**Hand-over after the customer visit: pavement delivery robot**

The customer makes service vehicles and sells them through dealers to shopping streets and campuses. They want a six-wheeled robot that carries goods from shop to door. The recipient opens the lid by phone.

**Numbers:** 100 a year. Works cost at most €12,000, sensors included.

**Load and size**
- 20 kg in a lidded box of at least 25 litres.
- Through a 700 mm gate; at most 900 mm long; turns round on a 1.5 m pavement.
- At most 55 kg empty, for two people to lift into a van.
- A marker at least 900 mm high, so that drivers see it behind parked cars.

**Duty**
- Walking pace, 1 m/s, for 4 hours a charge at a mean 250 W. Their chargers are 24 V.
- Fully loaded, it drives up and parks on 15° ramps.
- Fully loaded, it takes 100 mm kerbs up and down, wet or dry.
- Rain, spray and winter grit. Goods and electronics stay dry.

**Must fit:** their 16-line lidar, 103 mm across and 0.8 kg, with a central 1/4-20 UNC thread and two 4 mm dowels 88.9 mm apart. It needs a view all round.

**Rough handling**
- 200 N fore and aft on the lidar's mount.
- 100 N on the lid's edge, shut or open.
- 200 N palm blow on the emergency stop (ISO 13850).

**Dealers insist**
- It can't drive off on its charging lead.
- A disabled robot can be pushed by hand.
- A key opens the lid without power.
- A wheel is changed with hand tools, without opening the electronics.

**Shop:** they mill, turn, weld and assemble. Nearby suppliers cast, mould, form and print plastics, cut and fold sheet, extrude, spin, coat, make rubber goods and populate circuit boards.

## Design

**What the pavement asks**

My mass budget is 42 kg, but I estimate that the pieces weigh nearer 48 kg. I size for 48 kg plus 20 kg of goods, or 667 N. A 15° ramp then asks 667 × sin 15° = 173 N. The worst static case is the whole 667 N on one wheel, as when the robot teeters on a kerb.

**Six wheels on a kerb**

Sprung arms are the obvious layout. Soft enough to follow a 100 mm step, they would sink about 40 mm more when 20 kg goes in. I choose unsprung rockers and bogies. A rocker on each side carries the front wheel 285 mm ahead of its pivot and a two-wheeled bogie 125 mm behind it. A front wheel on a 100 mm kerb tilts its rocker by asin(100/410) = 14°, within the ±20° stops. A middle wheel tilts the bogie by asin(100/240) = 25°, within ±35°.

The bogie's pivot is 65 mm from the middle axle and 175 mm from the rear one. With the weight over the rocker pivots, front, middle and rear carry about 30, 51 and 19%. The light rear wheel is easier to draw up.

Without a further link the body would tip about the pivots. A gear differential would take room in the electronics box. A bar above the deck, joined to both rockers by ball-ended rods, keeps the body at their mean pitch.

A hard push high up can rear the empty robot about its bogie pivots. Two arms of 6.35 mm 6061 plate, screwed to the tub's side walls, therefore reach 60 mm past the rear wheels and touch the ground at 20°. At the 14° of a kerb they are still 29 mm clear, and they pass 7 mm above a 100 mm kerb, less the tyres' squash and wear, which have to be worked out. With the empty robot's whole weight on one arm, 471 N × 227 mm / 715 mm³ = 150 MPa at its rear screw. A round bar joins their ends, to spare ankles; it comes off before the tail and the battery.

**Turning in 1.5 m**

Steered front wheels would have to swing 61° to turn the robot about its bogies, sweeping into the body. Steering by the speed difference of the sides needs no linkage, but six plain tyres would scrub over a 585 mm wheelbase. So each front wheel carries two staggered rows of 20 free rollers. Only the four rubber tyres scrub, over 240 mm. The front corner sweeps a circle of about 1.27 m.

**Torque inside the wheel**

A gearmotor at the middle wheel would have to fit the 68 mm between bogie and rear arm. A gearless motor in each hub needs none of that room, and rolls freely when pushed. It gives 4.5 N m rated and 11 N m peak. The ramp asks 173 × 0.1 / 6 = 2.9 N m a wheel on average. A 100 mm kerb may ask 9.7 N m, an estimate still to be tested. Top speed is 150 rpm, 1.5 m/s. A 5 N m power-off brake nests in each stator, and six hold 300 N.

The 0.5 mm air gap sets the process: hub shell and cover are turned from 6061, each with its bearing seat and register in one chucking.

**Arms, pivots and axles**

The arms are 9.53 mm 6061 plate, laser-cut, with registers milled afterwards. All four pivots share one cartridge: a 20 mm shaft of 7075 in two sealed 6004 bearings. With all the weight on one side, 667 N × 145 mm / 785 mm³ = 123 MPa at the shoulder, before its notch effect. A cross tube joins both rocker housings, so that the thin tub walls needn't carry this moment alone.

The hollow 42CrMo4 axle carries the motor cable. With 667 N on the outboard roller row it sees 192 MPa of bending at the arm, plus about 235 MPa from its nut.

**A dry box below, a body above**

Battery, power board and motor drivers sit low in a folded 2.28 mm aluminium tub under a gasketed deck. Its floor is 80 mm up, and two HDPE skids take the kerb edges that reach it. Four slotted uprights and a 6.35 mm top plate carry the body. A welded frame would need a jig, and machining after distortion. The body lifts off the tub as one.

Rubber gutters under the skin's seams drain to the skirt. A foam dam and two pipes catch rain that falls ahead of the open bin.

**The goods box and its lid**

The rotomoulded HDPE bin holds about 29 litres and lifts out. The lid turns on two goosenecks that reach round the rear panel's edge, so no hinge shows. With its frame it weighs about 1.1 kg at 230 mm, 2.5 N m. A self-locking 150 N actuator on a lever of at least 27.8 mm gives 4.2 N m. Its clutch slips at about 16 to 22 N at the lid's edge, which spares fingers. A servo-driven claw pulls the lid onto its seal. A key lock reaches the claw by Bowden cable.

**Lidar, marker and stop button**

The lidar stands on a bent 12.7 × 25.4 mm bar ahead of the bin. A single post would stand in the camera's space; the arch straddles it. 200 N at 180 mm gives 18 N m a leg, about 15 MPa through the tapped feet. The marker is a 5 mm glass-fibre rod, which bends when knocked. The stop button stands in a folded channel, which sees about 30 MPa under the blow.

**Power, stopping and cables**

A 25.2 V, 48 Ah pack slides in from behind onto a floating dock. All motors at peak, with the electronics, draw 68 A, under the pack's 80 A fuse. The stop button opens the drive relays and closes the brakes. The charger's plug bridges a pilot contact that drops the same relays.

Each motor has one jacketed cable to a sealed socket in the tub's wall, with a loop at the pivots. The lidar's lead runs down under the arch's cover.

**Making a hundred a year**

At €12,000, injection moulds for the large panels would weigh on too few robots. They are vacuum formed over simple tools, which asks for draft and round corners; openings are routed. Small, intricate covers are printed in PA12, with no tool at all. Brackets are laser-cut and folded from shared sheet thicknesses.

**Assembly and wheel changes**

The tub gets its tail arms, pivots, arms and electronics, then wheels, covers and deck. Battery, differential, frame, bin, lid and skin follow. The arms' dropouts open downward: a wheel leaves once its plug, cable clips, one screw and the axle nut are undone. With the bin out, a cover in the deck opens over the blade fuses. A side panel comes off for the electronics above the deck; for the boards below it, the body is lifted.

**Check against the brief**

- **Payload and volume:** met, 20 kg and about 29 litres.
- **Size:** met, 591 mm wide, 840 long, turning in 1.27 m.
- **Mass:** met on paper, 42 kg budgeted and about 48 estimated; to be weighed.
- **Marker:** met for height, 1,040 mm, but drivers will hardly see a 5 mm rod with an 8.5 mm tip. It needs a flag, above the lidar's view.
- **Speed:** met, 1.5 m/s.
- **Running time and voltage:** met with a new, warm pack, 1,210 Wh / 250 W = 4.8 hours on a 24 V system; to be tested in frost. Below 83% of its capacity, it misses the 4 hours and needs a larger pack. Do the customer's chargers end at its 29.4 V, and stay under its 10 A fuse?
- **15° ramp:** met, 2.9 N m against 4.5, and 300 N of braking against 173.
- **Kerbs:** to be tested, and doubtful when wet. I estimate that the wheels need a friction of 0.60 to 0.70, which wet paving may not give. The tyres and rollers need a softer rubber, measured at 0.70 or more on wet kerbstones; it will wear faster. Having no springs, the robot goes down kerbs at 0.3 m/s at most, a limit that its controller has yet to be given.
- **Rain and grit:** to be tested. Two slots in the deck, for the rockers' levers, stay open beside the bin; if spray comes through, they need brush strips.
- **Lidar:** its fixing is met. The marker shades about 0.5° of its view, and the open lid more while the robot stands. Will the customer accept these gaps?
- **Mount, 200 N:** met for strength, about 15 MPa against 170 for 6063-T6, though the empty robot may rear up at about half that. So may 100 N on the open lid's edge: 88 N m about the bogie pivots, against 471 N × 0.125 m = 59 N m. The tail arms catch it at 20°. With its weight an estimated 210 mm up, 471 N × 0.386 m = 182 N m then hold it against 200 N × 0.797 m = 159 N m from the mount, or 90 N m from the lid. That is for a steady push; a sudden shove is to be tested. Pushed forward with its front wheels held, it can go over: 200 N × 0.693 m = 139 N m, against 471 N × 0.285 m = 134 N m. Nothing catches it there yet.
- **Lid, 100 N:** to be tested. The goosenecks (124 MPa, open) and the claw (about 60 MPa, shut) bear it, but the latch servo's bearing and the lid's glued joints are unproven. Pushed shut, the open lid gives way at its clutch.
- **Stop button:** the blow is met, about 30 MPa against 160 for 5052-H32; conformity to ISO 13850 is to be tested.
- **Charging lead:** met by the pilot contact, once the customer's charger has a three-pole plug with the bridge. That plug isn't among the robot's parts yet.
- **Pushing by hand:** met with a live battery, missed with a flat one, since the brakes need current to open. A small reserve battery must feed them at the key's tow setting: 6 × 7 W for half an hour takes 21 Wh. Its place, its charging and its changeover from the pack have to be worked out.
- **Lid by phone:** not shown. The 4G router, computer and latch are there; their software has to be written.
- **Key for the lid:** to be tested. The cable has to turn the unpowered servo's gears along with the claw.
- **Wheel change:** met without opening the tub; reach to the clips under the covers is to be tested.
- **Cost:** not costed; parts and shop hours have to be added up before release. Formed panels, printed covers and flat plate parts serve it.

**Open points**

The model that follows still lacks these, and all hold up its release:
- the brakes' own battery
- the charger's three-pole plug with its bridge
- treads that grip wet kerbs
- a stop ahead of the front wheels, against tipping forward
- a marker that drivers can see

design.py (build123d, millimetres) builds the pieces and their assembly, and ends with product, the parts list, where each made piece names the folder of its shop programs. Its other words: bodies: what moves as one, the first standing still; joins: how the copies of a body hold; joints: a tree, each at 0 in the pose drawn; stops: copies that meet at the end of a range; loops: pins that close a linkage; rolls: how it runs on the floor; cables: drawn only; order: each copy with the way it comes from, and how far; show: about six seconds of the product at work; along: threaded on before the wire is fixed; carries: the load of its use; yearly: how many are made in a year; spec: the ratings, loads, sizes and flows of such a product; drives: what moves each axis; tools: tool points with their payload; harnesses: wires and cables with their ends, holds and runs, cut to length. Part 1 of 5:

FILE: design.py
"""Six-wheeled pavement delivery robot on rockers and bogies. It faces -y; its left side is +x."""

import math
from collections import defaultdict
from contextlib import contextmanager
from functools import cache

from build123d import *


X, Y, Z = Vector(1, 0, 0), Vector(0, 1, 0), Vector(0, 0, 1)
SIDES = {"left": 1, "right": -1}
BOTH = (1, -1)
ON_BASE = (Align.CENTER, Align.CENTER, Align.MIN)


def ring_of(radius, count, start=0):
    """Evenly spaced points on a circle."""
    return [polar(radius, start + 360 * k / count) for k in range(count)]


def polar(radius, angle, centre=(0, 0)):
    return centre[0] + radius * math.cos(math.radians(angle)), centre[1] + radius * math.sin(math.radians(angle))


def paired(*points):
    """Each point and its mirror image across the middle."""
    return [(s * u, v) for u, v in points for s in BOTH]


# ---- Stock and standard sizes
SHEET, THICK_SHEET, FRAME_PLATE, LINK_PLATE, ARM_PLATE = 2.28, 3.04, 6.35, 7.94, 9.53
BEND_R = SHEET
CLEAR = {3: 3.4, 4: 4.5, 5: 5.5, 6: 6.6, 12: 12.3, 16: 16.2, 22: 22.3}
COUNTERSINK = {3: 6.7, 4: 9, 6: 13.4}  # ISO 10642
PITCH = {3: 0.5, 4: 0.7, 5: 0.8, 6: 1}
RUN_OUT = 3  # pitches of drilled hole under a blind thread
DRILL_POINT = 0.182  # diameters, at 140 degrees
CLINCH = {3: (4.2, 6.3, 1.5), 4: (5.4, 7.9, 2), 5: (6.4, 8.7, 2)}  # shank, body, height
CLINCH_POST = {3: 4.2, 4: 7.1}  # shank of a self-clinching standoff
BEARINGS = {6001: (12, 28, 8, 17.1), 6002: (15, 32, 9, 20.4), 6004: (20, 42, 12, 27)}  # bore, outside, width, inner ring
BEARING_CORNER = {6001: 0.3, 6002: 0.3, 6004: 0.6}  # ISO 15: the least chamfer of a ring, and so the largest fillet at its shoulder
SOCKETS = {"RJ45": (11.9, 6.9, 13), "USB-A": (12.5, 5.1, 12), "USB-C": (8.4, 2.6, 6.5), "Micro-Fit 2x2": (7.4, 7.4, 6)}  # mouths to IEC 60603-7 and USB
INCH = 25.4
SEATS = {number: sizes[1] - 0.02 for number, sizes in BEARINGS.items()}  # ISO 286 N7, for bearings with C3 play
JOURNALS = {number: BEARINGS[number][0] - 0.025 for number in BEARINGS}  # ISO 286 f7: the inner rings slide on by hand, those of the wheels wet with bearing-fit compound
PILOT_PLAY = 0.04
BOND = 0.1  # glue line

# ---- Running gear, as (y, z) in side view
TYRE_D, ROAD_TYRE_D, TYRE_W = 200, 190, 48
FRONT_AXLE, BOGIE_AXLES = (-270, TYRE_D / 2), [(y, ROAD_TYRE_D / 2) for y in (75, 315)]
ROCKER_PIVOT = (15, 130)
BOGIE_PIVOT = (140, 110)  # near the middle axle, so that the rear wheel is light enough to be drawn up a kerb
ROCKER_SWING, BOGIE_SWING = 20, 35
REAR_ARM_X, BOGIE_X = 150, 228  # inner faces
FRONT_ARM_X = BOGIE_X - ARM_PLATE
ARM_BOSS_R, ARM_END_R, ARM_WAIST, ARM_WINDOW = 29, 19, 44, 16

# Two hoods, open below, make each rocker a stout arm and a bulky housing, and keep grit and fingers from its cables and stops.
# Their outlines are corners with radii in side view, (y, z, r).
HOOD_WALL = 2
HOOD_X = BOGIE_X + HOOD_WALL
ARM_VIEW, ARM_EDGE_R, ARM_HEM = [(-298, 40, 0), (0, 40, 0), (0, 165, 0), (-298, 126, 28)], 8, [(-298, 74, 14), (0, 92, 0)]
DUCT_VIEW = [(-240, 40, 0), (0, 40, 0), (0, 160, 0), (-160, 141, 100), (-240, 112, 0)]  # the arm's inboard half swings up under the skirt, and so slopes
ARM_HALVES = [(202, HOOD_X, ARM_VIEW), (185, HOOD_X - 10, DUCT_VIEW)]
DUCT_MOUTH, DUCT_EXIT = [(-278, 0, 0), (-226, 0, 0), (-226, 122, 3), (-278, 108, 8)], ((-122, 0), 138, 12)  # the motor cable's ways
HOUSING_X, HOUSING_Y, HOUSING_EDGE_R, HOUSING_HEM = 163, (-34, 144), 12, 88
HOUSING_VIEW = [(HOUSING_Y[0], 40, 0), (170, 40, 0), (170, 151, 0), (76, 184, 60), (HOUSING_Y[0], 184, 24)]
HOUSING_ARM_GATE, HOUSING_BOGIE_GATE, HOUSING_PORT = 156, 162, ((0, 186), 178, 6)  # the heights of two openings, and the way for plugs and cables
ARM_COVER_SCREWS, HOUSING_SIDE_SCREW, HOUSING_TOP_SCREW, HOUSING_PILLAR_D = [(-156, 112), (-60, 122)], (-19, 126), (204, ROCKER_PIVOT[0]), 12

# ---- Hub motor: z runs outward from the tyre's middle
RIM_D, RIM_FLANGE_D, RIM_FLANGE_Z, HUB_BORE = 152, 164, -15, 146
HUB_MOUTH, HUB_FLOOR, HUB_FACE, HUB_BOSS_D, HUB_STEP_D = -21, 19.5, 22, 36, 144
COVER_T, COVER_SPIGOT, COVER_SPIGOT_BORE, COVER_BOSS_D, COVER_NOSE = 2.5, 5, 139, 39, -28.5
ORING_GROOVE_D, ORING_GROOVE_Z, ORING_CORD = 143.6, (-19.6, -17.6), 1.5
SEAL = (15, 26, 7)  # DIN 3760
OUTER_BEARING_Z, INNER_BEARING_Z, END_PLAY = 11, -19, 0.1
AXLE_TIP, ARM_FACE, AXLE_COLLAR, AXLE_END = -53.5, -32, (-10, -4), 18.8
AXLE_SHOULDER, AXLE_PLATE_R, AXLE_PLATE_REACH, SLOT_PLAY = ARM_FACE + SHEET, 15, 22, 0.2
AXLE_THREAD, AXLE_PITCH, AXLE_THREAD_END, AXLE_FLATS, AXLE_BORE, AXLE_SEAT = 12, 1.25, -41, 10, 6.5, 17
WIRE_HOLE, WIRE_HOLE_Z = 4.5, -7
KEY_W, KEY_L, KEY_Z, KEY_FLOOR, KEYWAY_TOP, KEY_GRIP = 5, 10, 2, 5.5, 10.8, 0.03  # DIN 6885, with the tight P9 seat in the axle
STATOR_D, STATOR_BORE, STACK, SLOTS, COIL_H = 136, 96, 14, 36, 22
TOOTH_W, COIL_W = 5, 9
CIRCLIP_GROOVE_D, CIRCLIP_GROOVE_W = 16.2, 1.1  # DIN 471
CIRCLIP_Z = (STACK / 2, STACK / 2 + CIRCLIP_GROOVE_W)
MAGNETS, MAGNET_RING_Z, AIR_GAP = 40, (-STACK / 2 - 2, STACK / 2), 0.5  # narrow poles suit the thin back iron; the magnets overhang towards the Hall latches
CARRIER_HUB_D, CARRIER_RIM_BORE, CARRIER_RIM_Z = 28, 90, -STACK / 2 - 1.5
HALL_SEAT_BORE, HALL_SEAT_Z, HALL_TAP = 84, -COIL_H / 2 - 1, 6  # a turned seat holds the Hall board clear of the coils
BRAKE_D, BRAKE_BORE, BRAKE_H, BRAKE_GAP = 76, 38, 15, 0.3
BRAKE_CIRCLE = 29
BRAKE_SCREWS, CARRIER_SCREWS = ring_of(BRAKE_CIRCLE, 3, 90), ring_of(BRAKE_CIRCLE, 3)  # the carrier is fitted a quarter turn on, keyway up
CARRIER_LEAD, CARRIER_LEAD_D = (-33, 0), 8
HUB_RELIEF = (23, HUB_FLOOR + 0.2)
COVER_SCREWS = ring_of(78.2, 6)
CAP_T, CAP_FORM = 0.91, [(0, 3), (40, 3), (49, 0), (55, 0)]  # underside: radius, height
HUB_POCKET_D, RIM_SCREWS, RIM_TAP, RIM_WEB_BORE = 138, ring_of(72, 6, 30), 6.5, 136
TYRE_BORE, TYRE_SHOULDER_R = 147, 12  # it is stretched onto the rim
ENCODER_R, ENCODER_CHIP_H, ENCODER_GAP, HALL_T = 63.7, 1.2, 0.4, 1  # 100 pole pairs of 4 mm
ENCODER_Z = HALL_SEAT_Z - HALL_T - ENCODER_CHIP_H - ENCODER_GAP

# ---- Omni wheel: two staggered rows of free rollers let the nose swing round the four bogie wheels
ROLLERS, ROLLER_D, ROLLER_L = 20, 19, 18
ROLLER_R, ROLLER_STEP = (TYRE_D - ROLLER_D) / 2, 360 / ROLLERS
ROLLER_ROWS = {-1: (-9, ROLLER_STEP / 2), 1: (14, 0)}  # inboard and outboard: z, and the first roller's angle
ROLLER_PIN_D, ROLLER_PIN_L, COMB_D, COMB_T, KEEPER_T = 3, 24, 190, 5, 1.9
RIM_SLEEVE_D, RIM_LIP_D, KEEPER_SCREW_R = 160, 156, 85.5
PIN_GRIP = 0.04  # the pins are pressed into their seats, so that they neither turn nor hammer in the aluminium
COMB_FACES = {way: z + way * ROLLER_PIN_D / 2 for way, (z, _) in ROLLER_ROWS.items()}

# ---- Pivot cartridge: z runs from the shaft's flange to its nut
PIVOT_D, PIVOT_COLLAR, PIVOT_FLANGE_D, PIVOT_FLANGE_T, PIVOT_PILOT = 20, 25, 52, 8, 30
PIVOT_MOUTH, PIVOT_BEARINGS, PIVOT_END, PIVOT_PILOT_L = 12, (20, 78), 85.5, 5
PIVOT_SEAL = (PIVOT_COLLAR, BEARINGS[6004][1], 7)  # DIN 3760
PIVOT_SCREWS = ring_of(20, 4, 45)
ROCKER_DOWEL, ROCKER_KEEPER, DOWEL_D, DOWEL_SLIP, DOWEL_DEPTH = [(21, 0)], [(-21, 0)], 6, 6.03, 9  # they clock and hold each part until the bolts are in
HOUSING_D, HOUSING_FLANGE_D, HOUSING_FLANGE_T, HOUSING_WAIST, BOGIE_PILOT = 51, 80, 5, 38, 48
HOUSING_SCREWS, HOUSING_COLLAR_D, HOUSING_COLLAR_L = ring_of(34, 4, 45), 53.5, 4.8  # the collars stand through the tub's walls and locate the cross tube
BOGIE_FLANGE_T, STOP_TAB_W = 8, 16
ROCKER_HUB_D, ROCKER_HUB_BORE = PIVOT_FLANGE_D, 25
ROCKER_HUB_L = FRONT_ARM_X - REAR_ARM_X - ARM_PLATE
HUB_CROSS_HOLE, HUB_CROSS_TAP = (0, HOUSING_TOP_SCREW[0] - REAR_ARM_X - ARM_PLATE), 12  # one end takes the rocker cover's screw, the other drains the bore
CROSS_TUBE_D, CROSS_TUBE_WALL, CROSS_TUBE_SEAT = 57.15, 3.4, 58
BOGIE_STOP_D, BOGIE_STOP_H, BOGIE_STOP_R = 15, 12, 35
BOGIE_STOP_ANGLE = BOGIE_SWING + math.degrees(math.asin((STOP_TAB_W + BOGIE_STOP_D) / 2 / BOGIE_STOP_R))
BOGIE_STOPS = [polar(BOGIE_STOP_R, -90 + s * BOGIE_STOP_ANGLE, BOGIE_PIVOT) for s in BOTH]

# Motor cable clips: screw (y, z) and the angle from it to the cable
MOTOR_CABLE_D, CLIP_BORE, CLIP_REACH, CLIP_BAND = 5.8, 7.5, 11, 1.2  # the clips grip the cable over its spiral wrap
FRONT_CLIPS = [((-186, 100), 96), ((-132, 106), 96)]
BOGIE_CLIPS = [((220, 108), 72)]
REAR_CLIPS = [((76, 137), 80), ((56, 140), 80)]

# ---- Tub and deck
TUB_X, TUB_Y, TUB_Z, TUB_LIP = 125, (-295, 252), (80, 205), 23
FLOOR_Z = TUB_Z[0] + SHEET
GASKET_T, GASKET_SET, GASKET_HOLE = 1.5, 1, 10.2  # washers in its holes take the screws' force
DECK_Z = TUB_Z[1] + GASKET_SET
DECK_TOP = DECK_Z + SHEET
LIP_X, LIP_Y = TUB_X + 15, (TUB_Y[0] - 15, TUB_Y[1] + 15)
# The body lifts off the tub in one piece once these screws and the two rods are undone. The front pair is driven from above, the others from below.
DECK_END_X = 82
DECK_FRONT_SCREWS = paired((DECK_END_X, LIP_Y[0]))
DECK_LOWER_SCREWS = paired(*[(LIP_X, y) for y in (-232, -165, -85, 60, 130, 202)], (DECK_END_X, LIP_Y[1]))
DECK_SCREWS = DECK_FRONT_SCREWS + DECK_LOWER_SCREWS
MOTOR_SOCKETS, SOCKET_H, SOCKET_NECK = {"front": (-41, 116), "middle": (-62, 150), "rear": (-104, 182)}, 4, 10
CHARGE_SOCKET, DRAIN = (-170, 180), (0, 55)  # a vent lies across from the socket, another in the floor
LINK_GLAND, LINK_D, LOOM_D = (108, -200), 5.8, 6.4
SKID, SKID_X, SKID_Y, SKID_SCREW_Y, SKID_SINK = (30, 6), 100, (-255, 250), (-210, -134, -45, 60, 145, 225), 0.8
SKID_SCREWS = paired(*[(SKID_X, y) for y in SKID_SCREW_Y])
RESISTOR, RESISTOR_FOOT, RESISTOR_Z, RESISTOR_STUDS = (65, 47.5, 24), 3.7, 168, [(17.5, 18.5), (-17.5, -18.5)]
BATTERY, BATTERY_POST, BATTERY_PLAY = (200, 180, 85), 12, 0.5
TRAY_Z = TUB_Z[0] + BATTERY_POST
BATTERY_Z, BATTERY_Y = TRAY_Z + SHEET, TUB_Y[1] - BATTERY[1]
TRAY_SCREWS, TRAY_WINDOWS = paired((80, 100), (80, 220)), [((s * 10, s * 68), (102, 226), 10) for s in BOTH]
DOCK_Z, DOCK_NOSE, DOCK_SCREW_X, DOCK_FLOAT, DOCK_SLEEVE = 165, (36, 12), 29, 1, (6, 3.2)
HATCH, HATCH_Z, HATCH_FLANGE, HATCH_FOAM, HATCH_FOAM_SET, HATCH_SPACER_D = (240, 114), 137, 15, 3, 2, 8
HATCH_SCREWS = paired((112, 112), (112, 156))
# With the bin lifted out, a cover in the deck opens over all the blade fuses
FUSE_Y, FUSE_OPENING, FUSE_COVER, FUSE_HOLES, FUSE_COVER_SLIDE = -85, (110, 94), (144, 124), paired((64, -30), (64, 30)), 22
FUSE_SCREWS = [(x, FUSE_Y + y) for x, y in FUSE_HOLES]
WING_Y, SKIRT_GAP, LEVER_SLOT = (-304, 262), 2.5, 90  # the deck's wings close the body against the wheels' spray

# ---- Differential
LEVER, LEVER_W, ROD_L, BALL_W, BALL_SPACER = 90, 22, 100, 9, 3
ROD_X = REAR_ARM_X + ARM_PLATE + BALL_SPACER + BALL_W / 2
ROD_Z, BAR_Y = ROCKER_PIVOT[1] + LEVER, ROCKER_PIVOT[0] + ROD_L
BAR_T, BAR_W, BAR_BOSS_D, BAR_END_W, BAR_TAP = 12.7, 26, 36, 14, 15
BAR_Z, BAR_END = ROD_Z - BAR_T / 2, ROD_X - BALL_W / 2 - BALL_SPACER  # both balls lie in the bar's middle plane, so the rods can't roll it
BAR_SWING = math.degrees(math.asin(LEVER * math.sin(math.radians(ROCKER_SWING)) / ROD_X))
BAR_STOP_X, BAR_STOP_D, BAR_STOP_H = 112, 20, 15
BAR_STOP_Y = BAR_STOP_X * math.tan(math.radians(BAR_SWING)) + (BAR_W + BAR_STOP_D) / 2 / math.cos(math.radians(BAR_SWING))
BAR_STOPS = paired((BAR_STOP_X, BAR_Y - BAR_STOP_Y), (BAR_STOP_X, BAR_Y + BAR_STOP_Y))
POST_D, POST_FLANGE_D, POST_FLANGE_T, POST_SCREWS = 16, 69, 3, paired((15, -24), (15, 24))
BUSH_D, BUSH_FLANGE, SHOULDER_L = 10, 1, 10.2
BAR_BUSH_D, BAR_BUSH_FLANGE_D, BAR_BUSH_L = 18, 24, 12  # ISO 3547
POST_COLLAR = BAR_Z - BUSH_FLANGE - DECK_TOP
POST_GROOVE_D, POST_GROOVE_Z = 15.2, POST_COLLAR + BUSH_FLANGE + BAR_T + 0.2  # DIN 471
POST_Z = (-6, POST_GROOVE_Z + 3)

# ---- Body frame
PROFILE_W, UPRIGHT_Y = 20, (-255, 225)
UPRIGHTS = paired(*[(LIP_X, y) for y in UPRIGHT_Y])
FACE_Y = (UPRIGHT_Y[0] - PROFILE_W / 2, UPRIGHT_Y[1] + PROFILE_W / 2)
FRAME_TOP, FRAME_X, FRAME_Y = 513, 176, (-290, 279)
FRAME_Z, FRAME_WINDOW = FRAME_TOP - FRAME_PLATE, ((-58, 58), (216, 250), 10)
UPRIGHT_L, UPRIGHT_TAP = FRAME_Z - DECK_TOP, 16
RAIL_LEG, RAIL_WALL, RAIL_X, RAIL_Z, RAIL_SCREW_Z = 19.05, 3, LIP_X + PROFILE_W / 2, 462, 11
TRAY_X, TRAY_BACK, TRAY_LIP = 120, -151, 23
TRAY_FACE = TRAY_BACK - SHEET
TRAY_FEET = paired((108, TRAY_BACK - 15))
BIN_X, BIN_Y, BIN_TOP, BIN_WALL, BIN_R, BIN_EDGE, BIN_RIM, BIN_DRAFT = 149, (-145, 200), 560, 3, 25, 8, 20, 1
BIN_PLAY, BIN_POST, BIN_POSTS = 2, 20, paired(*[(95, y) for y in (-110, 20, 165)])  # shims on the posts set the lid seal's squeeze
BIN_TRAY_Z, BIN_TRAY_WINDOWS = DECK_TOP + BIN_POST, [((s * 58, s * 112), (40, 145), 10) for s in BOTH]
BIN_Z, BIN_MID, BIN_L = BIN_TRAY_Z + SHEET, sum(BIN_Y) / 2, BIN_Y[1] - BIN_Y[0]
# Rain that falls ahead of the open bin is caught on the top frame and piped down through the deck
DAM_X, DAM_Y, DAM_W, DAM_H = 194, (-195, BIN_Y[0] + 1), 8, 10
RAIN_PIPES, RAIN_PIPE_D, RAIN_PIPE_L = paired((180, -163)), 10, 310
BAFFLE_T, BAFFLE_LAP = 6, 25

# ---- Skin: rubber gutters under its seams lead the rain down to the skirt
WALL, PANE_T, SEAM_X, SEAM, CROWN, SKIRT_Z, CORNER_R, CREASE_R = 3, 2, 171, 1, 8, 204, 13, 5
# Side view along the seam, (y, z), from under the face over the roof to under the tail
SIDE_VIEW = [(-305, 160), (-324, 204), (-338, 265), (-338, 330), (-325, 420), (-305, 505), (-285, 545), (-250, 567), (-170, 582), (0, 590),
             (150, 586), (235, 574), (278, 542), (297, 478), (305, 400), (304, 310), (294, 240), (283, 204), (263, 160)]
# Half width of the flank, (z, x), where it is widest; it bows in towards both ends
FLANK = [(150, 183), (204, 196), (300, 210), (400, 216), (502, 216), (620, 211)]
FLANK_X, FLANK_WIDEST_Y, FLANK_BOW_R = max(x for _, x in FLANK), -120, 6000
FACET_Z, FACET_RISE, FACET_LEAN = 503, 0.02, 13  # the flat between window and shoulder: its lower crease rises towards the tail
CHEEK_SLOPE = 0.45
REAR_FACET = [(192, 232, 565), (203, 281, 486), (SEAM_X + 6, 280, 548)]  # three points of the flat that breaks the rear corner
LID_Y, LID_GAPS = (-180, 240), (3, 4)
GUTTER_W, GUTTER_DEPTH, GUTTER_WALL, GUTTER_FLANGE, GUTTER_Y = 9, 11, 1.5, 4, LID_Y[0] - 6.5
SIDE_WINDOW, SIDE_WINDOW_SAG, SIDE_WINDOW_R = [(222, 420), (232, 503), (-178, 494), (-178, 372)], (40, 386), 20
VENT, VENT_R = [(-276, 247), (-276, 225), (4, 225), (4, 235)], 4
CORNER_LAMP, CORNER_LAMP_SIZE = (190, 446), (19, 102)
# The hollow ahead of the window is a blunt wedge: the corners of its mouth, (y, z), and its deepest point
HOLLOW, HOLLOW_FLOOR, HOLLOW_DEPTH, HOLLOW_R = [(-190, 358), (-240, 330), (-264, 496), (-191, 478)], (-222, 378), 13, 20
PANEL_PLUGS, PLUG_D = [(-232, 546), (-153, 275), (225, 356)], 8
# The nose carries the hood's curve on and tucks under the tub: the corners of its middle section, (y, z), and the radii of its two bends
NOSE_VIEW, NOSE_BENDS = [(-334, 230), (-326, 120), (-305, 72), (-230, 72)], (110, 28)
NOSE_X, NOSE_TOP, NOSE_END, NOSE_R, NOSE_CROWN_R = 182, 201, -260, 20, 1830
NOSE_TAPER, NOSE_DRAFT, NOSE_DIP = 8, 4, 3  # degrees: its sides close in downward and forward, and it leaves its tool nose down
HEADLIGHTS, HEADLIGHT_Y, HEADLIGHT, HEADLIGHT_BODY = paired((108, 112)), -325, (84, 52), (76, 44, 22)
HEADLIGHT_HOLE, HEADLIGHT_COLLAR = (85, 53), (88, 56, 20)  # the nose slides over the lamps onto foam collars
NOSE_SCREWS, NOSE_Z = paired((30, -272)), NOSE_VIEW[-1][1]  # from below into the tub's floor
NOSE_SPACER = TUB_Z[0] - NOSE_Z - WALL
TAIL_X, TAIL_Z, TAIL_DEPTH, TAIL_POST, TAIL_SLOPE, TAIL_R, TAIL_DRAFT = 170, (75, 199), 36, 30, (6, 22), 14, 3  # it stays above the skids' soles
TAIL_Y = TUB_Y[1] + HATCH_FOAM_SET + SHEET + TAIL_POST + WALL
# Two arms behind the tail catch the robot when it rears up: the centres of their round ends, (y, z). They clear the ground at a kerb's 14 degrees, and a kerb's top
TAIL_ARM, TAIL_ARM_R, TAIL_ARM_SCREWS, TAIL_ARM_PLAY, TAIL_BAR_D = [(100, 120), (457, 120)], 13, [(100, 120), (230, 120)], 1.5, 16
# Blocks bonded into the panels: x range, y range, underside, screws
BLOCK_H = 12
END_BLOCKS = {"Hood top block": ((-85, 85), (-330, -270), FRAME_Z - BLOCK_H, paired((70, -280))),
              "Hood foot block": ((-70, 70), (-360, -302), DECK_TOP, paired((55, LIP_Y[0]))),
              "Rear top block": ((-60, 60), (257, 320), FRAME_Z - BLOCK_H, paired((45, 266))),
              "Rear foot block": ((-70, 70), (259, 320), DECK_TOP, paired((55, LIP_Y[1])))}
SIDE_BLOCKS = {"top block": ((151.5, 230), (-96, 136), FRAME_TOP, [(158, -80), (158, 120)]),
               "front block": ((153, 230), (-260, -212), DECK_TOP, [(162, -236)]),
               "back block": ((153, 230), (214, 258), DECK_TOP, [(162, 238)])}

# ---- Arch, lidar and mast
ARCH_Y, ARCH_X, ARCH_TOP, ARCH_R = -270, 105, 693, 72  # the core's centre line
CORE_T, CORE_W, CORE_SPREAD, CORE_PLAY = 12.7, 25.4, 0.7, 0.4  # room a side for the bent bar's span and for its width
CORE_TOP = ARCH_TOP + CORE_T / 2
ARCH_FEET, FOOT_TAP = paired((ARCH_X, ARCH_Y - 6.5), (ARCH_X, ARCH_Y + 6.5)), 15
# The cover's sections: drop below the bend's centre, angle round the bend, thickness, depth
COVER_ROWS = [(90, 0, 25, 38), (45, 0, 24, 38), (0, 0, 20, 40), (0, 23, 16, 44), (0, 46, 14, 53), (0, 68, 14, 72), (0, 88, 13, 94)]
COLLAR_D, COLLAR_Z, ARCH_PLUG = 122, (702, 716), (ARCH_Y, 598)
SEAT_D, SEAT_Z, SEAT_SCREWS = 105, (693, 715), paired((20, 0))
LIDAR_D, LIDAR_BASE, LIDAR_WINDOW, LIDAR_CAP = 103, 18, 38, 16
LIDAR_DOWELS, LIDAR_DOWEL_HOLE = [(0, s * 44.45) for s in BOTH], 4.05  # the 16-line puck's dowel pattern, a hole and a slot
LIDAR_THREAD, LIDAR_PITCH, LIDAR_TAP, LIDAR_SCREW_L = INCH / 4, INCH / 20, 7.5, 1.375 * INCH  # 1/4-20 UNC
LIDAR_LEAD, LIDAR_LEAD_WAY, LIDAR_ELBOW_D, LEAD_X = Vector(66, ARCH_Y, 719), Vector(1, 0, -1.6).normalized(), 8, 117
LEAD_GROMMET, LEAD_HOLE = (123.5, -275.5), 20  # the lidar's plugs pass it
MAST_X, MAST_Y, MAST_D, MAST_Z, MAST_TIP, MAST_TIP_D, MAST_BOSS_Z = -211, 254, 5, (452, 1010), (995, 1040), 7.5, 482
MAST_SCREW, MAST_SCREW_L = (MAST_X, 457), 10
MAST_LUG_Y = MAST_Y - MAST_D / 2 - MAST_SCREW_L + 1
MAST_HOLE = 12

# ---- Sensors and electronics
CAMERA_Z, CAMERA_WINDOW, BEZEL_RIM = 528, (80, 21), 1.5
PANE_Y, PANE_LEAN = -300, 26
DEPTH_CAMERA, DEPTH_CAMERA_AT, DEPTH_CAMERA_DIP = (90, 25, 25), (-288.5, 533), 7  # it sees the pavement from 0.75 m ahead
DEPTH_CAMERA_SCREWS, DEPTH_CAMERA_PORT, CAMERA_FEET = paired((22.5, 0)), (-36, 0), paired((16, -274))
SCANNER_W, SCANNER_BASE, SCANNER_H, SCANNER_Z = 60, 36, 86, (333, 262)
SCANNER_SCREWS, SCANNER_LEAD_D = paired((22, 0)), 26
SCANNER_REACH, CARRIER_REACH, HAT_X, CUP_WALL = 39, 57, 122, 2
CARRIER_Z, STOP_X, KEY_X, RELEASE_X, REAR_CAMERA_X, TAIL_LAMP_X = 425, 48, -32, -65, 0, 97
CARRIER_H, CARRIER_FLANGE, CARRIER_TIES, TIE_MOUNT_Z = 52, 18, {"middle tie": -4, "outer tie": 76}, (378, 472)
REAR_HOLES = [(STOP_X, 43), (KEY_X, 32), (RELEASE_X, 23), (REAR_CAMERA_X, 22), (TAIL_LAMP_X, 32), (-TAIL_LAMP_X, 32)]
SIDE_CAMERA_Y, SIDE_CAMERA_SCREWS = -90, [(0, s * 9) for s in BOTH]
SIDE_CAMERA_X = RAIL_X + 14
COMPUTER, COMPUTER_Y, COMPUTER_SCREWS = (160, 100, 48), -240, paired((87, -30), (87, 25))
PORTS = {"lidar": ("RJ45", 68, -38), "front scanner": ("RJ45", 68, -19), "receiver": ("USB-A", 68, 0), "left camera": ("USB-A", 68, 19), "supply": ("Micro-Fit 2x2", 68, 38),
         "depth camera": ("USB-A", -68, -38), "router": ("RJ45", -68, -19), "rear scanner": ("RJ45", -68, 0), "rear camera": ("USB-A", -68, 19), "right camera": ("USB-A", -68, 38)}
RADIO_BOX, ROUTER_AT, RECEIVER_AT, SPEAKER_AT, BOX_SCREWS = (66, 56, 24), (-60, 455), (60, 455), (0, 270), paired((18, 0))
AERIAL_AT, AERIAL_STUD = (78, -222), 12
FAN, FAN_BORE, FILTER_T, FANS, FAN_SCREWS = (60, 60, 15), 56, 6, paired((60, 266)), paired((25, -25), (25, 25))
PCB_T, FLOOR_POST, TRAY_POST = 1.6, 6, 8
DRIVER, DRIVER_HOLES, DRIVER_PAD = (72, 62), [(-32, 27), (32, 27), (-32, -27), (32, -27)], (52, 16, 4)
DRIVER_X, DRIVER_Y, DRIVER_PAD_Y = 83, {"front": -96, "middle": -172, "rear": -248}, 8
POWER_BOARD, POWER_Y, POWER_HOLES = (100, 230), -160, paired((45, -110), (45, -40), (45, 34), (45, 110))
OUTLET_X, OUTLET_Y, MAIN_FUSE = 26, (18, -12, -76), (14, 88.6)
CONTROL_BOARD, CONTROL_Z, CONTROL_HOLES = (150, 100), 360, paired((70, -45), (70, 45))
LAMP_BOARD, LAMP_HOLES, LAMP_BRACKET_SCREWS = (16, 104), [(0, 47), (0, -33)], [(0, 12), (0, -12)]
HALL_R, HALL_ARC, HALL_SCREWS = (41.5, 71), 80, paired(polar(45.5, 58))
HALL_PEGS, HALL_PEG_D = paired(polar(51.5, 70)), 3.1  # they clock the stator to the Hall board while its glue sets
BATTERY_VOLTS, RATED_AMPS, PEAK_AMPS = 25.2, 4.2, 10  # the amps of one motor
# The nets of each plug, from pin 1 on
PLUGS = {"hall": "+12V HALLA HALLB HALLC GND ENCA ENCB", "motor": "+12V HALLA HALLB HALLC GND ENCA U BRAKE V GND W ENCB", "driver": "DRIVE AUX CANH GND BRAKES CANL",
         "link": "LOGIC TOW AUX CANH FREE UNPLUGGED - GND COIL LIGHTS CANL BRAKESENSE - -", "computer": "KEY CANH GND CANL", "latch": "GND +5V SERVO LATCHPOS", "sensor": "SENSORS GND",
         "rear": "LOGIC AUX LIDA AUX AUX +3V3 LIDPOS - KEY STOP LIDB TAIL TAIL GND TOWFEED TOW"}

# ---- Lid mechanism
HINGE, HINGE_X, LID_OPEN = (262, 543), 82, 82
NECK_R, CRANK_R, LID_STOP_R, CRANK_ANGLE = (45, 58), 38, 26, 220
CRANK_PIN = polar(CRANK_R, CRANK_ANGLE, HINGE)
LINER_Z, LID_SEAL_T, LID_SEAL_INSETS = BIN_TOP + 5.6, 8, (BIN_EDGE + 2, BIN_RIM - 2)  # soft urethane foam, 10 kPa at 30%
BEAM_Z = LINER_Z + WALL
NECK_SCREWS = [(120, 575), (190, 575)]
HINGE_BLOCK_X = HINGE_X - BUSH_FLANGE - LINK_PLATE
HINGE_BLOCK_PITCH, HINGE_TAP = 8, 12
HINGE_FEET = paired(*[(HINGE_BLOCK_X + LINK_PLATE / 2, HINGE[0] + s * HINGE_BLOCK_PITCH) for s in BOTH])
ACTUATOR_X, ACTUATOR_L = 95, 155
MOUNT_REACH, MOUNT_FOOT, MOUNT_PITCH, MOUNT_TAP = 30, 6.5, 17, 12
ACTUATOR_FOOT = (UPRIGHT_Y[1], CRANK_PIN[1] - math.sqrt(ACTUATOR_L**2 - (CRANK_PIN[0] - UPRIGHT_Y[1]) ** 2))
STROKE = math.dist(polar(CRANK_R, CRANK_ANGLE - LID_OPEN, HINGE), ACTUATOR_FOOT) - ACTUATOR_L
CLAW_Y, CLAW_Z, CLAW_REACH, CLAW_OPEN = -165, FRAME_TOP + 14, 28, 55
CLAW_DWELL, CLAW_TIP, CLAW_DRAW, CLAW_R = 80, 50, 3.5, 40  # its ramp runs between the two angles
HORN_SCREWS, SERVO_SCREWS = paired((6.5, 0)), [(-5, -20), (23, -20)]
SERVO_X, SERVO_Y, SERVO_H = (-12, 34), (-37.2, -3.2), 28
CLAW_EYE = polar(19, 62)  # for the release cable
SHEATH_X, SHEATH_Z, SHEATH_HOLES = -55, CLAW_Z + CLAW_EYE[1], [(-14, 0), (-30, 0)]
SHEATH_CLIPS, SHEATH_POST = [(-168, y) for y in (-35, 75)], 15
LID_SWITCH, LID_SWITCH_H, LID_MAGNET = (131, -163), 50, (10, 4)


# ---- Modelling helpers
def aim(point, way, across=None):
    """A place at the point, with its z along the way."""
    return Location(Plane(origin=point, x_dir=across, z_dir=way))


def span(xs, ys, zs):
    """A block between two values on each axis."""
    return Solid.make_box(*(abs(b - a) for a, b in (xs, ys, zs)), Plane((min(xs), min(ys), min(zs))))


def bore(points, d, start, end, plane=Plane.XY, mode=Mode.SUBTRACT):
    """Round holes at points of a plane, between two distances from it."""
    with Locations(*[Location(plane) * Pos(u, v, (start + end) / 2) for u, v in points]):
        Cylinder(d / 2, abs(end - start), mode=mode)


def boss(points, d, start, end, plane=Plane.XY):
    bore(points, d, start, end, plane, Mode.ADD)


def tapped(points, d, start, end, plane=Plane.XY):
    """Blind threads, drilled on past their ends."""
    bore(points, d, start, end, plane)
    bore(points, d - PITCH[d], start, end + math.copysign(RUN_OUT * PITCH[d], end - start), plane)


CENTRE = [(0, 0)]


def half_section(corners):
    """(radius, z) points from corners (diameter, z) or (diameter, z, chamfer)."""
    spots, points = [Vector(c[0] / 2, c[1]) for c in corners], []
    for k, corner in enumerate(corners):
        near = (spots[k - 1], spots[(k + 1) % len(spots)])
        points += [spots[k] + (n - spots[k]).normalized() * corner[2] for n in near] if len(corner) > 2 else [spots[k]]
    return [(p.X, p.Y) for p in points]


def turned(corners):
    """A body of revolution about z."""
    with BuildPart() as body:
        with BuildSketch(Plane.XZ):
            Polygon(*half_section(corners), align=None)
        revolve(axis=Axis.Z)
    return body.part


def folded(points):
    """The section of a sheet with square bends: one face runs through the points, the metal lies to their left."""
    spots = [Vector(p) for p in points]
    lefts = [Z.cross((b - a).normalized()) * SHEET for a, b in zip(spots, spots[1:])]
    others = [spots[0] + lefts[0], *(p + a + b for p, a, b in zip(spots[1:], lefts, lefts[1:])), spots[-1] + lefts[-1]]
    with BuildSketch() as section:
        Polygon(*spots, *others[::-1], align=None)
        for spot, other, a, b in zip(spots[1:], others[1:], lefts, lefts[1:]):
            outer, inner = (spot, other) if a.cross(b).Z > 0 else (other, spot)
            fillet(section.vertices().sort_by_distance(inner)[0], BEND_R)
            fillet(section.vertices().sort_by_distance(outer)[0], BEND_R + SHEET)
    return section.sketch


def link(a, radius_a, b, radius_b):
    """Two circles and the tangents between them."""
    heading = math.degrees(math.atan2(b[1] - a[1], b[0] - a[0]))
    spread = math.degrees(math.acos((radius_a - radius_b) / math.dist(a, b)))
    a1, a2, b1, b2 = (polar(r, heading + s * spread, c) for c, r in ((a, radius_a), (b, radius_b)) for s in BOTH)
    with BuildSketch() as outline:
        with BuildLine():
            ThreePointArc(a1, polar(radius_a, heading + 180, a), a2)
            Line(a2, b2)
            ThreePointArc(b2, polar(radius_b, heading, b), b1)
            Line(b1, a1)
        make_face()
    return outline.sketch


def rounded(points, radius):
    with BuildSketch() as outline:
        Polygon(*points, align=None)
        fillet(outline.vertices(), radius)
    return outline.sketch


def pad(us, vs, radius):
    """A rounded rectangle between two values on each axis."""
    return rounded([(us[0], vs[0]), (us[1], vs[0]), (us[1], vs[1]), (us[0], vs[1])], radius)


def about(centre, points):
    return [(centre[0] + u, centre[1] + v) for u, v in points]


def seen_from(centre, points):
    return [(u - centre[0], v - centre[1]) for u, v in points]


def either(half, middle=0):
    return middle - half, middle + half


def mirrored(part, plane=Plane.YZ):
    with BuildPart() as other:
        add(part)
        mirror(about=plane, mode=Mode.REPLACE)
    return other.part


# ---- Skin: lofted bodies, from which every panel is cut. Panels keep the robot's own origin.
def seam_line(x):
    return Edge.make_spline([Vector(x, y, z) for y, z in SIDE_VIEW])


def side_view(x, inset):
    """The body's outline in the plane at x, drawn in by the inset."""
    rail = seam_line(x)
    steps = [k / 48 for k in range(49)]
    points = [rail.position_at(t) + rail.tangent_at(t).cross(X) * inset for t in steps]
    return Face(Wire([Edge.make_spline(points, parameters=steps), Edge.make_line(points[-1], points[0])]))


@cache
def band(inset):
    """The crowned middle of the body: face, roof and back."""
    with BuildPart() as body:
        loft([side_view(x, inset - CROWN * (1 - (x / SEAM_X) ** 2)) for x in (-190, 0, 190)])
    return body.part


def flank_x(x, y):
    return x - (y - FLANK_WIDEST_Y) ** 2 / (2 * FLANK_BOW_R)


def bowed(profile, rise=0):
    """All that lies inboard of a profile, (z, x), which runs along the left side."""
    sections = []
    for y in (-380, -20, 340):
        points = [Vector(flank_x(x, y), y, z + rise * y) for z, x in profile]
        back = [points[-1], Vector(100, y, points[-1].Z), Vector(100, y, points[0].Z), points[0]]
        sections.append(Face(Wire([Edge.make_spline(points), *(Edge.make_line(a, b) for a, b in zip(back, back[1:]))])))
    with BuildPart() as body:
        loft(sections)
    return body.part


@cache
def flank(inset):
    """The bulge of the left side."""
    return bowed([(z, x - inset) for z, x in FLANK])


@cache
def facet(inset):
    lean = math.radians(FACET_LEAN)
    return bowed([(FACET_Z + up, FLANK_X - up * math.tan(lean) - inset / math.cos(lean)) for up in (-380, 140)], FACET_RISE)


def on_side(body, s, at):
    """A place on a body's outer face, square to it."""
    point, normal = max(body.find_intersection_points(Axis((0, *at), X)), key=lambda hit: hit[0].X)
    return aim((s * point.X, *at), (s * normal.X, normal.Y, normal.Z))


@cache
def shoulder(inset):
    """A flat bevel that falls away from the left seam."""
    with BuildPart() as body:
        loft([side_view(SEAM_X + d, CHEEK_SLOPE * d + inset * math.hypot(1, CHEEK_SLOPE)) for d in (-10, 50)])
    return body.part


def hollow(inset):
    mouth = Plane.YZ.offset(FLANK_X + HOLLOW_R)
    with BuildPart() as wedge:
        loft([Face(Wire.make_polygon([mouth.from_local_coords(at) for at in HOLLOW])), Vertex(mouth.from_local_coords((*HOLLOW_FLOOR, -HOLLOW_DEPTH)))])
        offset(amount=HOLLOW_R + inset)
    return wedge.part


def creases(body):
    """The edges outboard of the seam at which two faces meet at an angle."""
    def is_sharp(edge):
        a, b = (face.normal_at(edge @ 0.5) for face in body.faces() if any(edge.is_same(other) for other in face.edges()))
        return a.get_angle(b) > 2

    return [edge for edge in body.edges() if (edge @ 0.5).X > SEAM_X and (edge @ 0.5).Z > SKIRT_Z and is_sharp(edge)]


@cache
def cheek(inset):
    """The left side. Its front corner is round; the facets crease its shoulder and rear corner, and a hollow lies ahead of the window."""
    a, b, c = map(Vector, REAR_FACET)
    with BuildPart() as body:
        add(shoulder(inset))
        add(flank(inset), mode=Mode.INTERSECT)
        split(bisect_by=Plane.XY.offset(SKIRT_Z - 15))
        fillet(creases(body), CORNER_R - inset)
        add(facet(inset), mode=Mode.INTERSECT)
        split(bisect_by=Plane(a, z_dir=(c - a).cross(b - a)).offset(inset))
        fillet(creases(body), CREASE_R - inset)
        add(hollow(inset), mode=Mode.SUBTRACT)
    return body.part


@cache
def glazing(inset):
    """A side window's pane follows the flank on over the crease."""
    with BuildPart() as body:
        add(flank(inset))
        add(facet(inset), mode=Mode.INTERSECT)
    return body.part


def shell_of(body, region, inset=0, wall=WALL):
    """The part of a body's skin that lies in a region."""
    with BuildPart() as shell:
        add(region)
        add(body(inset), mode=Mode.INTERSECT)
        add(body(inset + wall), mode=Mode.SUBTRACT)
    return shell.part


def corner_slot():
    return pad(either(CORNER_LAMP_SIZE[0] / 2, CORNER_LAMP[0]), either(CORNER_LAMP_SIZE[1] / 2, CORNER_LAMP[1]), 7)


def camera_slot(more):
    with BuildSketch() as slot:
        with Locations((0, CAMERA_Z)):
            SlotOverall(CAMERA_WINDOW[0] + 2 * more, CAMERA_WINDOW[1] + 2 * more)
    return slot.sketch


def scanner_niche(z, more=0):
    return pad(either(SCANNER_W / 2 + 2 + more), (z - 2 - more, z + SCANNER_H + 2 + more), 3.5 + more)


def side_window():
    with BuildSketch() as outline:
        with BuildLine():
            Polyline(*SIDE_WINDOW)
            ThreePointArc(SIDE_WINDOW[-1], SIDE_WINDOW_SAG, SIDE_WINDOW[0])
        make_face()
        fillet(outline.vertices(), SIDE_WINDOW_R)
    return outline.sketch


def arch_holes():
    return [pad((s * (ARCH_X - CORE_T / 2 - 1.5), s * (LEAD_X + 5)), either(CORE_W / 2 + 1.5, ARCH_Y), 3.5) for s in BOTH]


@cache
def make_left_panel():
    with BuildPart() as panel:
        add(shell_of(cheek, span((SEAM_X, 230), either(400), (SKIRT_Z, 700))))
        with BuildSketch(Plane.YZ.offset(SEAM_X + 15)):
            add(side_window())
            add(rounded(VENT, VENT_R))
            with Locations(*PANEL_PLUGS):
                Circle(PLUG_D / 2)
        extrude(amount=50, mode=Mode.SUBTRACT)
        with BuildSketch(Plane.XZ.offset(280)):
            add(corner_slot())
        extrude(amount=70, mode=Mode.SUBTRACT)
    return panel.part


def make_right_panel():
    with BuildPart() as panel:
        add(mirrored(make_left_panel()))
        bore([(MAST_Y, MAST_BOSS_Z)], MAST_HOLE, -230, -SEAM_X - 15, Plane.YZ)  # for the mast mount's spigot
    return panel.part


def make_hood():
    with BuildPart() as hood:
        add(shell_of(band, span(either(SEAM_X - SEAM), (-400, LID_Y[0] - LID_GAPS[0]), (SKIRT_Z, 700))))
        with BuildSketch(Plane.XZ.offset(280)):
            add(camera_slot(BEZEL_RIM + BOND))
            add(scanner_niche(SCANNER_Z[0]))
        extrude(amount=90, mode=Mode.SUBTRACT)
        with BuildSketch(Plane.XY.offset(FRAME_TOP)):
            add(arch_holes())
        extrude(amount=90, mode=Mode.SUBTRACT)
    return hood.part


def make_lid():
    return shell_of(band, span(either(SEAM_X - 2 * SEAM), LID_Y, (500, 700)))


def gutter(path, across, down, slope):
    """A rubber channel along a line on the skin. Its flange is stuck under one panel, its lip presses on the next."""
    top, floor, lip = (WALL + BOND) * math.hypot(1, slope), GUTTER_DEPTH - GUTTER_WALL, WALL - 0.6 - 2 * slope
    section = [(0, top), (GUTTER_FLANGE, top + GUTTER_FLANGE * slope), (GUTTER_FLANGE, 6.5), (GUTTER_WALL, 6.5), (GUTTER_WALL, GUTTER_DEPTH), (-GUTTER_W, GUTTER_DEPTH),
               (-GUTTER_W, lip), (GUTTER_WALL - GUTTER_W, lip), (GUTTER_WALL - GUTTER_W, floor), (0, floor)]
    with BuildPart() as channel:
        sweep(Face(Wire.make_polygon([path @ 0 + across * u + down * v for u, v in section])), path)
    return channel.part


@cache
def make_left_gutter():
    path = seam_line(SEAM_X)
    with BuildPart() as channel:
        add(gutter(path, X, (path % 0).cross(X), CHEEK_SLOPE))
        split(bisect_by=Plane.XY.offset(SKIRT_Z))
        add(span((0, SEAM_X - GUTTER_W / 2), (GUTTER_Y + 1, GUTTER_Y + GUTTER_W - 1), (572, 700)), mode=Mode.SUBTRACT)  # the front gutter runs in here
    return channel.part


def make_right_gutter():
    return mirrored(make_left_gutter())


def make_front_gutter():
    line, end = seam_line(0), SEAM_X - GUTTER_W
    share = min((k / 2000 for k in range(2000)), key=lambda t: abs((line @ t).Y - GUTTER_Y))
    up = X.cross(line % share)
    path = Edge.make_three_point_arc(*[line @ share + X * x + up * CROWN * (1 - (x / SEAM_X) ** 2) for x in (-end, 0, end)])
    return gutter(path, -(line % share), (line % share).cross(path % 0), 0)


def make_rear_lip():
    """It floors the lid's rear seam, which drains over the crown into both side gutters."""
    return shell_of(band, span(either(SEAM_X - GUTTER_W), (LID_Y[1] - 2, LID_Y[1] + 12), (500, 700)), WALL, GUTTER_WALL)


def make_scanner_cup(k):
    """Bonded behind the skin, it closes a scanner's niche. The scanner is screwed through it to its bridge."""
    way, z = -BOTH[k], SCANNER_Z[k]
    back = Plane((0, FACE_Y[k] + way * SCANNER_REACH, 0), X * -way, Y * way)
    flange = extrude(back * scanner_niche(z, 9), SCANNER_W)
    with BuildPart() as cup:
        with BuildSketch(back.offset(-CUP_WALL)):
            add(scanner_niche(z, CUP_WALL))
        extrude(amount=SCANNER_W)
        add(shell_of(band, flange, 0, WALL + BOND + CUP_WALL))
        add(band(WALL + BOND), mode=Mode.INTERSECT)
        with BuildSketch(back):
            add(scanner_niche(z))
        extrude(amount=SCANNER_W, mode=Mode.SUBTRACT)
        for points, d in ((SCANNER_SCREWS, CLEAR[4]), (CENTRE, SCANNER_LEAD_D)):
            bore(about((0, z + SCANNER_BASE / 2), points), d, -CUP_WALL, 0, back)
    return cup.part


def make_arch_seal(s):
    """Fills the hood's hole round a leg of the arch, and on the left round the lidar's lead."""
    hole = extrude(Plane.XY.offset(FRAME_TOP) * arch_holes()[BOTH.index(s)], 90, dir=Z)
    with BuildPart() as seal:
        add(shell_of(band, hole))
        add(span(either(CORE_T / 2, s * ARCH_X), either(CORE_W / 2, ARCH_Y), (FRAME_TOP, ARCH_TOP)), mode=Mode.SUBTRACT)
        bore([(LEAD_X, ARCH_Y)], 8, FRAME_TOP, ARCH_TOP)
    return seal.part

def make_rear_panel():
    with BuildPart() as panel:
        add(shell_of(band, span(either(SEAM_X - SEAM), (LID_Y[1] + LID_GAPS[1], 400), (SKIRT_Z, 700))))
        with BuildSketch(Plane.XZ.offset(-280)):
            add(scanner_niche(SCANNER_Z[1]))
            for x, d in REAR_HOLES:
                with Locations((x, CARRIER_Z)):
                    Circle(d / 2)
        extrude(amount=-60, mode=Mode.SUBTRACT)
    return panel.part


def lapped(points, lap):
    """The ranges that cover an opening with a lap all round."""
    return [(min(values) - lap, max(values) + lap) for values in zip(*points)]


@cache
def make_left_window():
    return shell_of(glazing, span((SEAM_X, 230), *lapped(SIDE_WINDOW, 7)), WALL + BOND, PANE_T)


def make_right_window():
    return mirrored(make_left_window())


@cache
def make_left_lens():
    region = span(either(CORNER_LAMP_SIZE[0] / 2 + 4, CORNER_LAMP[0]), (-350, -280), either(CORNER_LAMP_SIZE[1] / 2 + 6, CORNER_LAMP[1]))
    return shell_of(shoulder, region, WALL + BOND, PANE_T)


def make_right_lens():
    return mirrored(make_left_lens())


@cache
def make_left_grille():
    with BuildPart() as grille:
        add(shell_of(flank, span((SEAM_X, 230), *lapped(VENT, 4)), WALL + BOND))
        with BuildSketch(Plane.YZ.offset(SEAM_X)):
            with Locations(((VENT[0][0] + VENT[2][0]) / 2, VENT[1][1] + 5)), GridLocations(44, 0, 6, 1):
                SlotOverall(36, 3)
        extrude(amount=50, mode=Mode.SUBTRACT)
    return grille.part


def make_right_grille():
    return mirrored(make_left_grille())


def make_end_block(name):
    xs, ys, z, screws = END_BLOCKS[name]
    with BuildPart() as block:
        with BuildSketch(Plane.XY.offset(z)):
            add(pad(xs, ys, 6))
            add(pad(either(screws[0][0] - 15), (0, screws[0][1]), 6), mode=Mode.SUBTRACT)
        extrude(amount=BLOCK_H)
        bore(screws, CLEAR[4], z, z + BLOCK_H)
        add(band(WALL + BOND), mode=Mode.INTERSECT)
    return block.part


@cache
def make_left_block(name):
    xs, ys, z, screws = SIDE_BLOCKS[name]
    with BuildPart() as block:
        with BuildSketch(Plane.XY.offset(z)):
            add(pad(xs, ys, 6))
            if len(screws) > 1:
                add(pad((140, 196), (screws[0][1] + 18, screws[1][1] - 18), 12), mode=Mode.SUBTRACT)
        extrude(amount=BLOCK_H)
        bore(screws, CLEAR[4] if z == FRAME_TOP else 5, z, z + BLOCK_H)  # the lower ones take M4 inserts
        add(glazing(WALL + BOND), mode=Mode.INTERSECT)
    return block.part


def make_right_block(name):
    return mirrored(make_left_block(name))


PANE_PLACE = aim((0, PANE_Y, CAMERA_Z), Y.rotate(Axis.X, -PANE_LEAN), X)
DEPTH_CAMERA_PLACE = aim((0, *DEPTH_CAMERA_AT), -Y.rotate(Axis.X, DEPTH_CAMERA_DIP), X)


def make_camera_bezel():
    with BuildPart() as bezel:
        with BuildSketch(Plane.XZ.offset(280)):
            add(camera_slot(BEZEL_RIM))
            add(camera_slot(0), mode=Mode.SUBTRACT)
        extrude(amount=40)
        add(band(-0.5), mode=Mode.INTERSECT)
        split(bisect_by=Plane(PANE_PLACE), keep=Keep.BOTTOM)
    return bezel.part


def make_camera_bracket():
    back, half = Plane(DEPTH_CAMERA_PLACE).offset(-DEPTH_CAMERA[2]), DEPTH_CAMERA_SCREWS[0][0] + 4.5
    with BuildPart() as bracket:
        with BuildSketch(Plane.XY.offset(FRAME_TOP)):
            add(pad(either(half), (CAMERA_FEET[0][1] - 8, 0), 4))
        extrude(amount=WALL)
        split(bisect_by=back)
        with BuildSketch(back):
            add(pad(either(half), (-40, 6), 4))
        extrude(amount=-WALL)
        split(bisect_by=Plane.XY.offset(FRAME_TOP))
        bore(DEPTH_CAMERA_SCREWS, CLEAR[3], -WALL, 0, back)
        bore(CAMERA_FEET, CLEAR[3], FRAME_TOP, FRAME_TOP + WALL)
    return bracket.part


def make_camera_window():
    with BuildPart() as window:
        with BuildSketch():
            SlotOverall(CAMERA_WINDOW[0] + 2 * BEZEL_RIM, (CAMERA_WINDOW[1] + 2 * BEZEL_RIM) / math.cos(math.radians(PANE_LEAN)))
        extrude(amount=PANE_T)
    return window.part


def tail_body(inset, past=0):
    """A drafted dish with a sloping brow. Its face lies on z = 0, y is the height over the floor."""
    lean = math.tan(math.radians(TAIL_DRAFT))
    with BuildPart() as dish:
        for z in (-TAIL_DEPTH - past, -inset):
            less = inset + (TAIL_DEPTH + z) * lean
            with BuildSketch(Plane.XY.offset(z)), Locations((0, sum(TAIL_Z) / 2)):
                Rectangle(2 * (TAIL_X - less), TAIL_Z[1] - TAIL_Z[0] - 2 * less)
        loft(ruled=True)
        brow = Plane(origin=(0, TAIL_Z[1] - TAIL_DEPTH * lean - TAIL_SLOPE[1], 0), z_dir=(0, *TAIL_SLOPE))
        split(bisect_by=brow.offset(-inset), keep=Keep.BOTTOM)
        fillet([edge for edge in dish.edges() if edge.center().Z > -TAIL_DEPTH - past + 1], TAIL_R - inset)
    return dish.part


def nose_body(inset):
    """Crowned like the hood, with a round chin and round corners."""
    with BuildPart() as body:
        with BuildSketch(Plane.YZ) as section:
            Polygon(*NOSE_VIEW, (NOSE_VIEW[-1][0], NOSE_VIEW[0][1]), align=None)
            if inset:
                offset(amount=-inset, kind=Kind.INTERSECTION)
            for corner, radius in zip(NOSE_VIEW[1:], NOSE_BENDS):
                fillet(section.vertices().sort_by_distance((*corner, 0))[0], radius - inset)
        revolve(axis=Axis((0, NOSE_VIEW[0][0] + NOSE_CROWN_R, 0), Z), revolution_arc=8)
        side = Plane((NOSE_X, NOSE_END, SKIRT_Z), z_dir=X.rotate(Axis.Y, NOSE_TAPER).rotate(Axis.Z, -NOSE_DRAFT)).offset(-inset)
        split(bisect_by=side, keep=Keep.BOTTOM)
        rim = body.faces().filter_by(side)[0].edges()
        fillet([edge for edge in rim if edge.center().Y < NOSE_END + 20 and edge.center().Z < SKIRT_Z], NOSE_R - inset)
        mirror(about=Plane.YZ)
    return body.part


NOSE_TRIM = aim((0, NOSE_VIEW[0][0], NOSE_TOP), Z.rotate(Axis.X, NOSE_DIP), X)


def make_nose():
    depth = Plane(NOSE_TRIM).to_local_coords(Vector(0, NOSE_END, NOSE_Z)).Y
    with BuildPart() as nose:
        add(shell_of(nose_body, NOSE_TRIM * span(either(200), (-20, depth), (-200, 0))))
        with BuildSketch(Plane.XZ.offset(-TUB_Y[0])), Locations(*HEADLIGHTS):
            add(oval(*HEADLIGHT_HOLE))
        extrude(amount=50, mode=Mode.SUBTRACT)
        bore(NOSE_SCREWS, CLEAR[4], NOSE_Z, TUB_Z[0])
    return nose.part


def make_headlight_collar():
    with BuildPart() as collar:
        with BuildSketch():
            add(oval(*HEADLIGHT_COLLAR[:2]))
            add(oval(*HEADLIGHT_BODY[:2]), mode=Mode.SUBTRACT)
        extrude(amount=HEADLIGHT_COLLAR[2], dir=Z)
    return collar.part


def oval(width, height):
    """A four-centre oval."""
    a, b = width / 2, height / 2
    end = 0.72 * b
    side = ((a - end) ** 2 + b * b - end * end) / (2 * (b - end))
    u, v = polar(end, math.degrees(math.atan2(side - b, a - end)), (a - end, 0))
    with BuildSketch() as outline:
        with BuildLine():
            for s in BOTH:
                ThreePointArc((s * u, -v), (s * a, 0), (s * u, v))
                ThreePointArc((u, s * v), (0, s * b), (-u, s * v))
        make_face()
    return outline.sketch


def make_tail():
    with BuildPart() as tail:
        add(tail_body(0))
        add(tail_body(WALL, 1), mode=Mode.SUBTRACT)
        with BuildSketch():  # it slides on over the tail arms
            add([pad((s * (TUB_X - TAIL_ARM_PLAY), s * (TUB_X + FRAME_PLATE + TAIL_ARM_PLAY)), either(TAIL_ARM_R + TAIL_ARM_PLAY, TAIL_ARM[1][1]), 3) for s in BOTH])
        extrude(amount=2 * WALL, both=True, mode=Mode.SUBTRACT)
        bore(HATCH_SCREWS, CLEAR[4], -2 * WALL, 0)
    return tail.part


def make_tail_arm():
    """Drawn in side view, from the robot's own origin."""
    with BuildPart() as arm:
        with BuildSketch():
            add(link(TAIL_ARM[0], TAIL_ARM_R, TAIL_ARM[1], TAIL_ARM_R))
        extrude(amount=FRAME_PLATE)
        bore(TAIL_ARM_SCREWS, CLEAR[5], 0, FRAME_PLATE)
        bore(TAIL_ARM[1:], CLEAR[6], 0, FRAME_PLATE)
    return arm.part


def make_tail_bar():
    """Joins the tail arms' ends."""
    with BuildPart() as bar:
        add(turned([(0, -TUB_X), (TAIL_BAR_D, -TUB_X, 0.5), (TAIL_BAR_D, TUB_X, 0.5), (0, TUB_X)]))
        for s in BOTH:
            tapped(CENTRE, 6, s * TUB_X, s * (TUB_X - BAR_TAP))
    return bar.part


# ---- Arch and mast
def arch_band(inner, outer, width, spread=0):
    """A strip along the core's centre line, between two distances from it. Its legs stand further out by the spread."""
    with BuildPart() as strip:
        with BuildSketch(Plane.XZ) as outline:
            for off, mode in ((outer, Mode.ADD), (inner, Mode.SUBTRACT)):
                add(pad(either(ARCH_X + spread + off), (FRAME_TOP - 200, ARCH_TOP + off), ARCH_R + off), mode=mode)
            with Locations((0, FRAME_TOP)):
                Rectangle(400, 300, align=(Align.CENTER, Align.MAX), mode=Mode.SUBTRACT)
        extrude(amount=width / 2, both=True)
    return strip.part


def make_arch_core():
    with BuildPart() as core:
        add(arch_band(-CORE_T / 2, CORE_T / 2, CORE_W))
        bore(seen_from((0, ARCH_Y), ARCH_FEET), 5, FRAME_TOP, FRAME_TOP + FOOT_TAP)
        bore(seen_from((0, ARCH_Y), ARCH_FEET), 4.2, FRAME_TOP, FRAME_TOP + FOOT_TAP + 3)
        bore(SEAT_SCREWS, 5, CORE_TOP - CORE_T, CORE_TOP)
        bore(CENTRE, CLEAR[6], CORE_TOP - CORE_T, CORE_TOP)
    return core.part


@cache
def cover_legs(inset):
    lap = 1.5 - (CORE_SPREAD if inset else 0)  # by which they wrap the core's edges
    with BuildPart() as legs:
        for drop, angle, thick, deep in COVER_ROWS:
            out = X.rotate(Axis.Y, -angle)
            middle = Vector(ARCH_X - ARCH_R, ARCH_Y, ARCH_TOP - ARCH_R - drop) + out * (ARCH_R + (CORE_T + thick - lap) / 2)
            with BuildSketch(Plane(origin=middle, x_dir=out, z_dir=out.cross(Y))) as section:
                Rectangle(thick + lap - 2 * inset, deep - 2 * inset)
                fillet(section.vertices().group_by(Axis.X)[-1], 7 - inset)
        loft()
        mirror(about=Plane.YZ)
    return legs.part
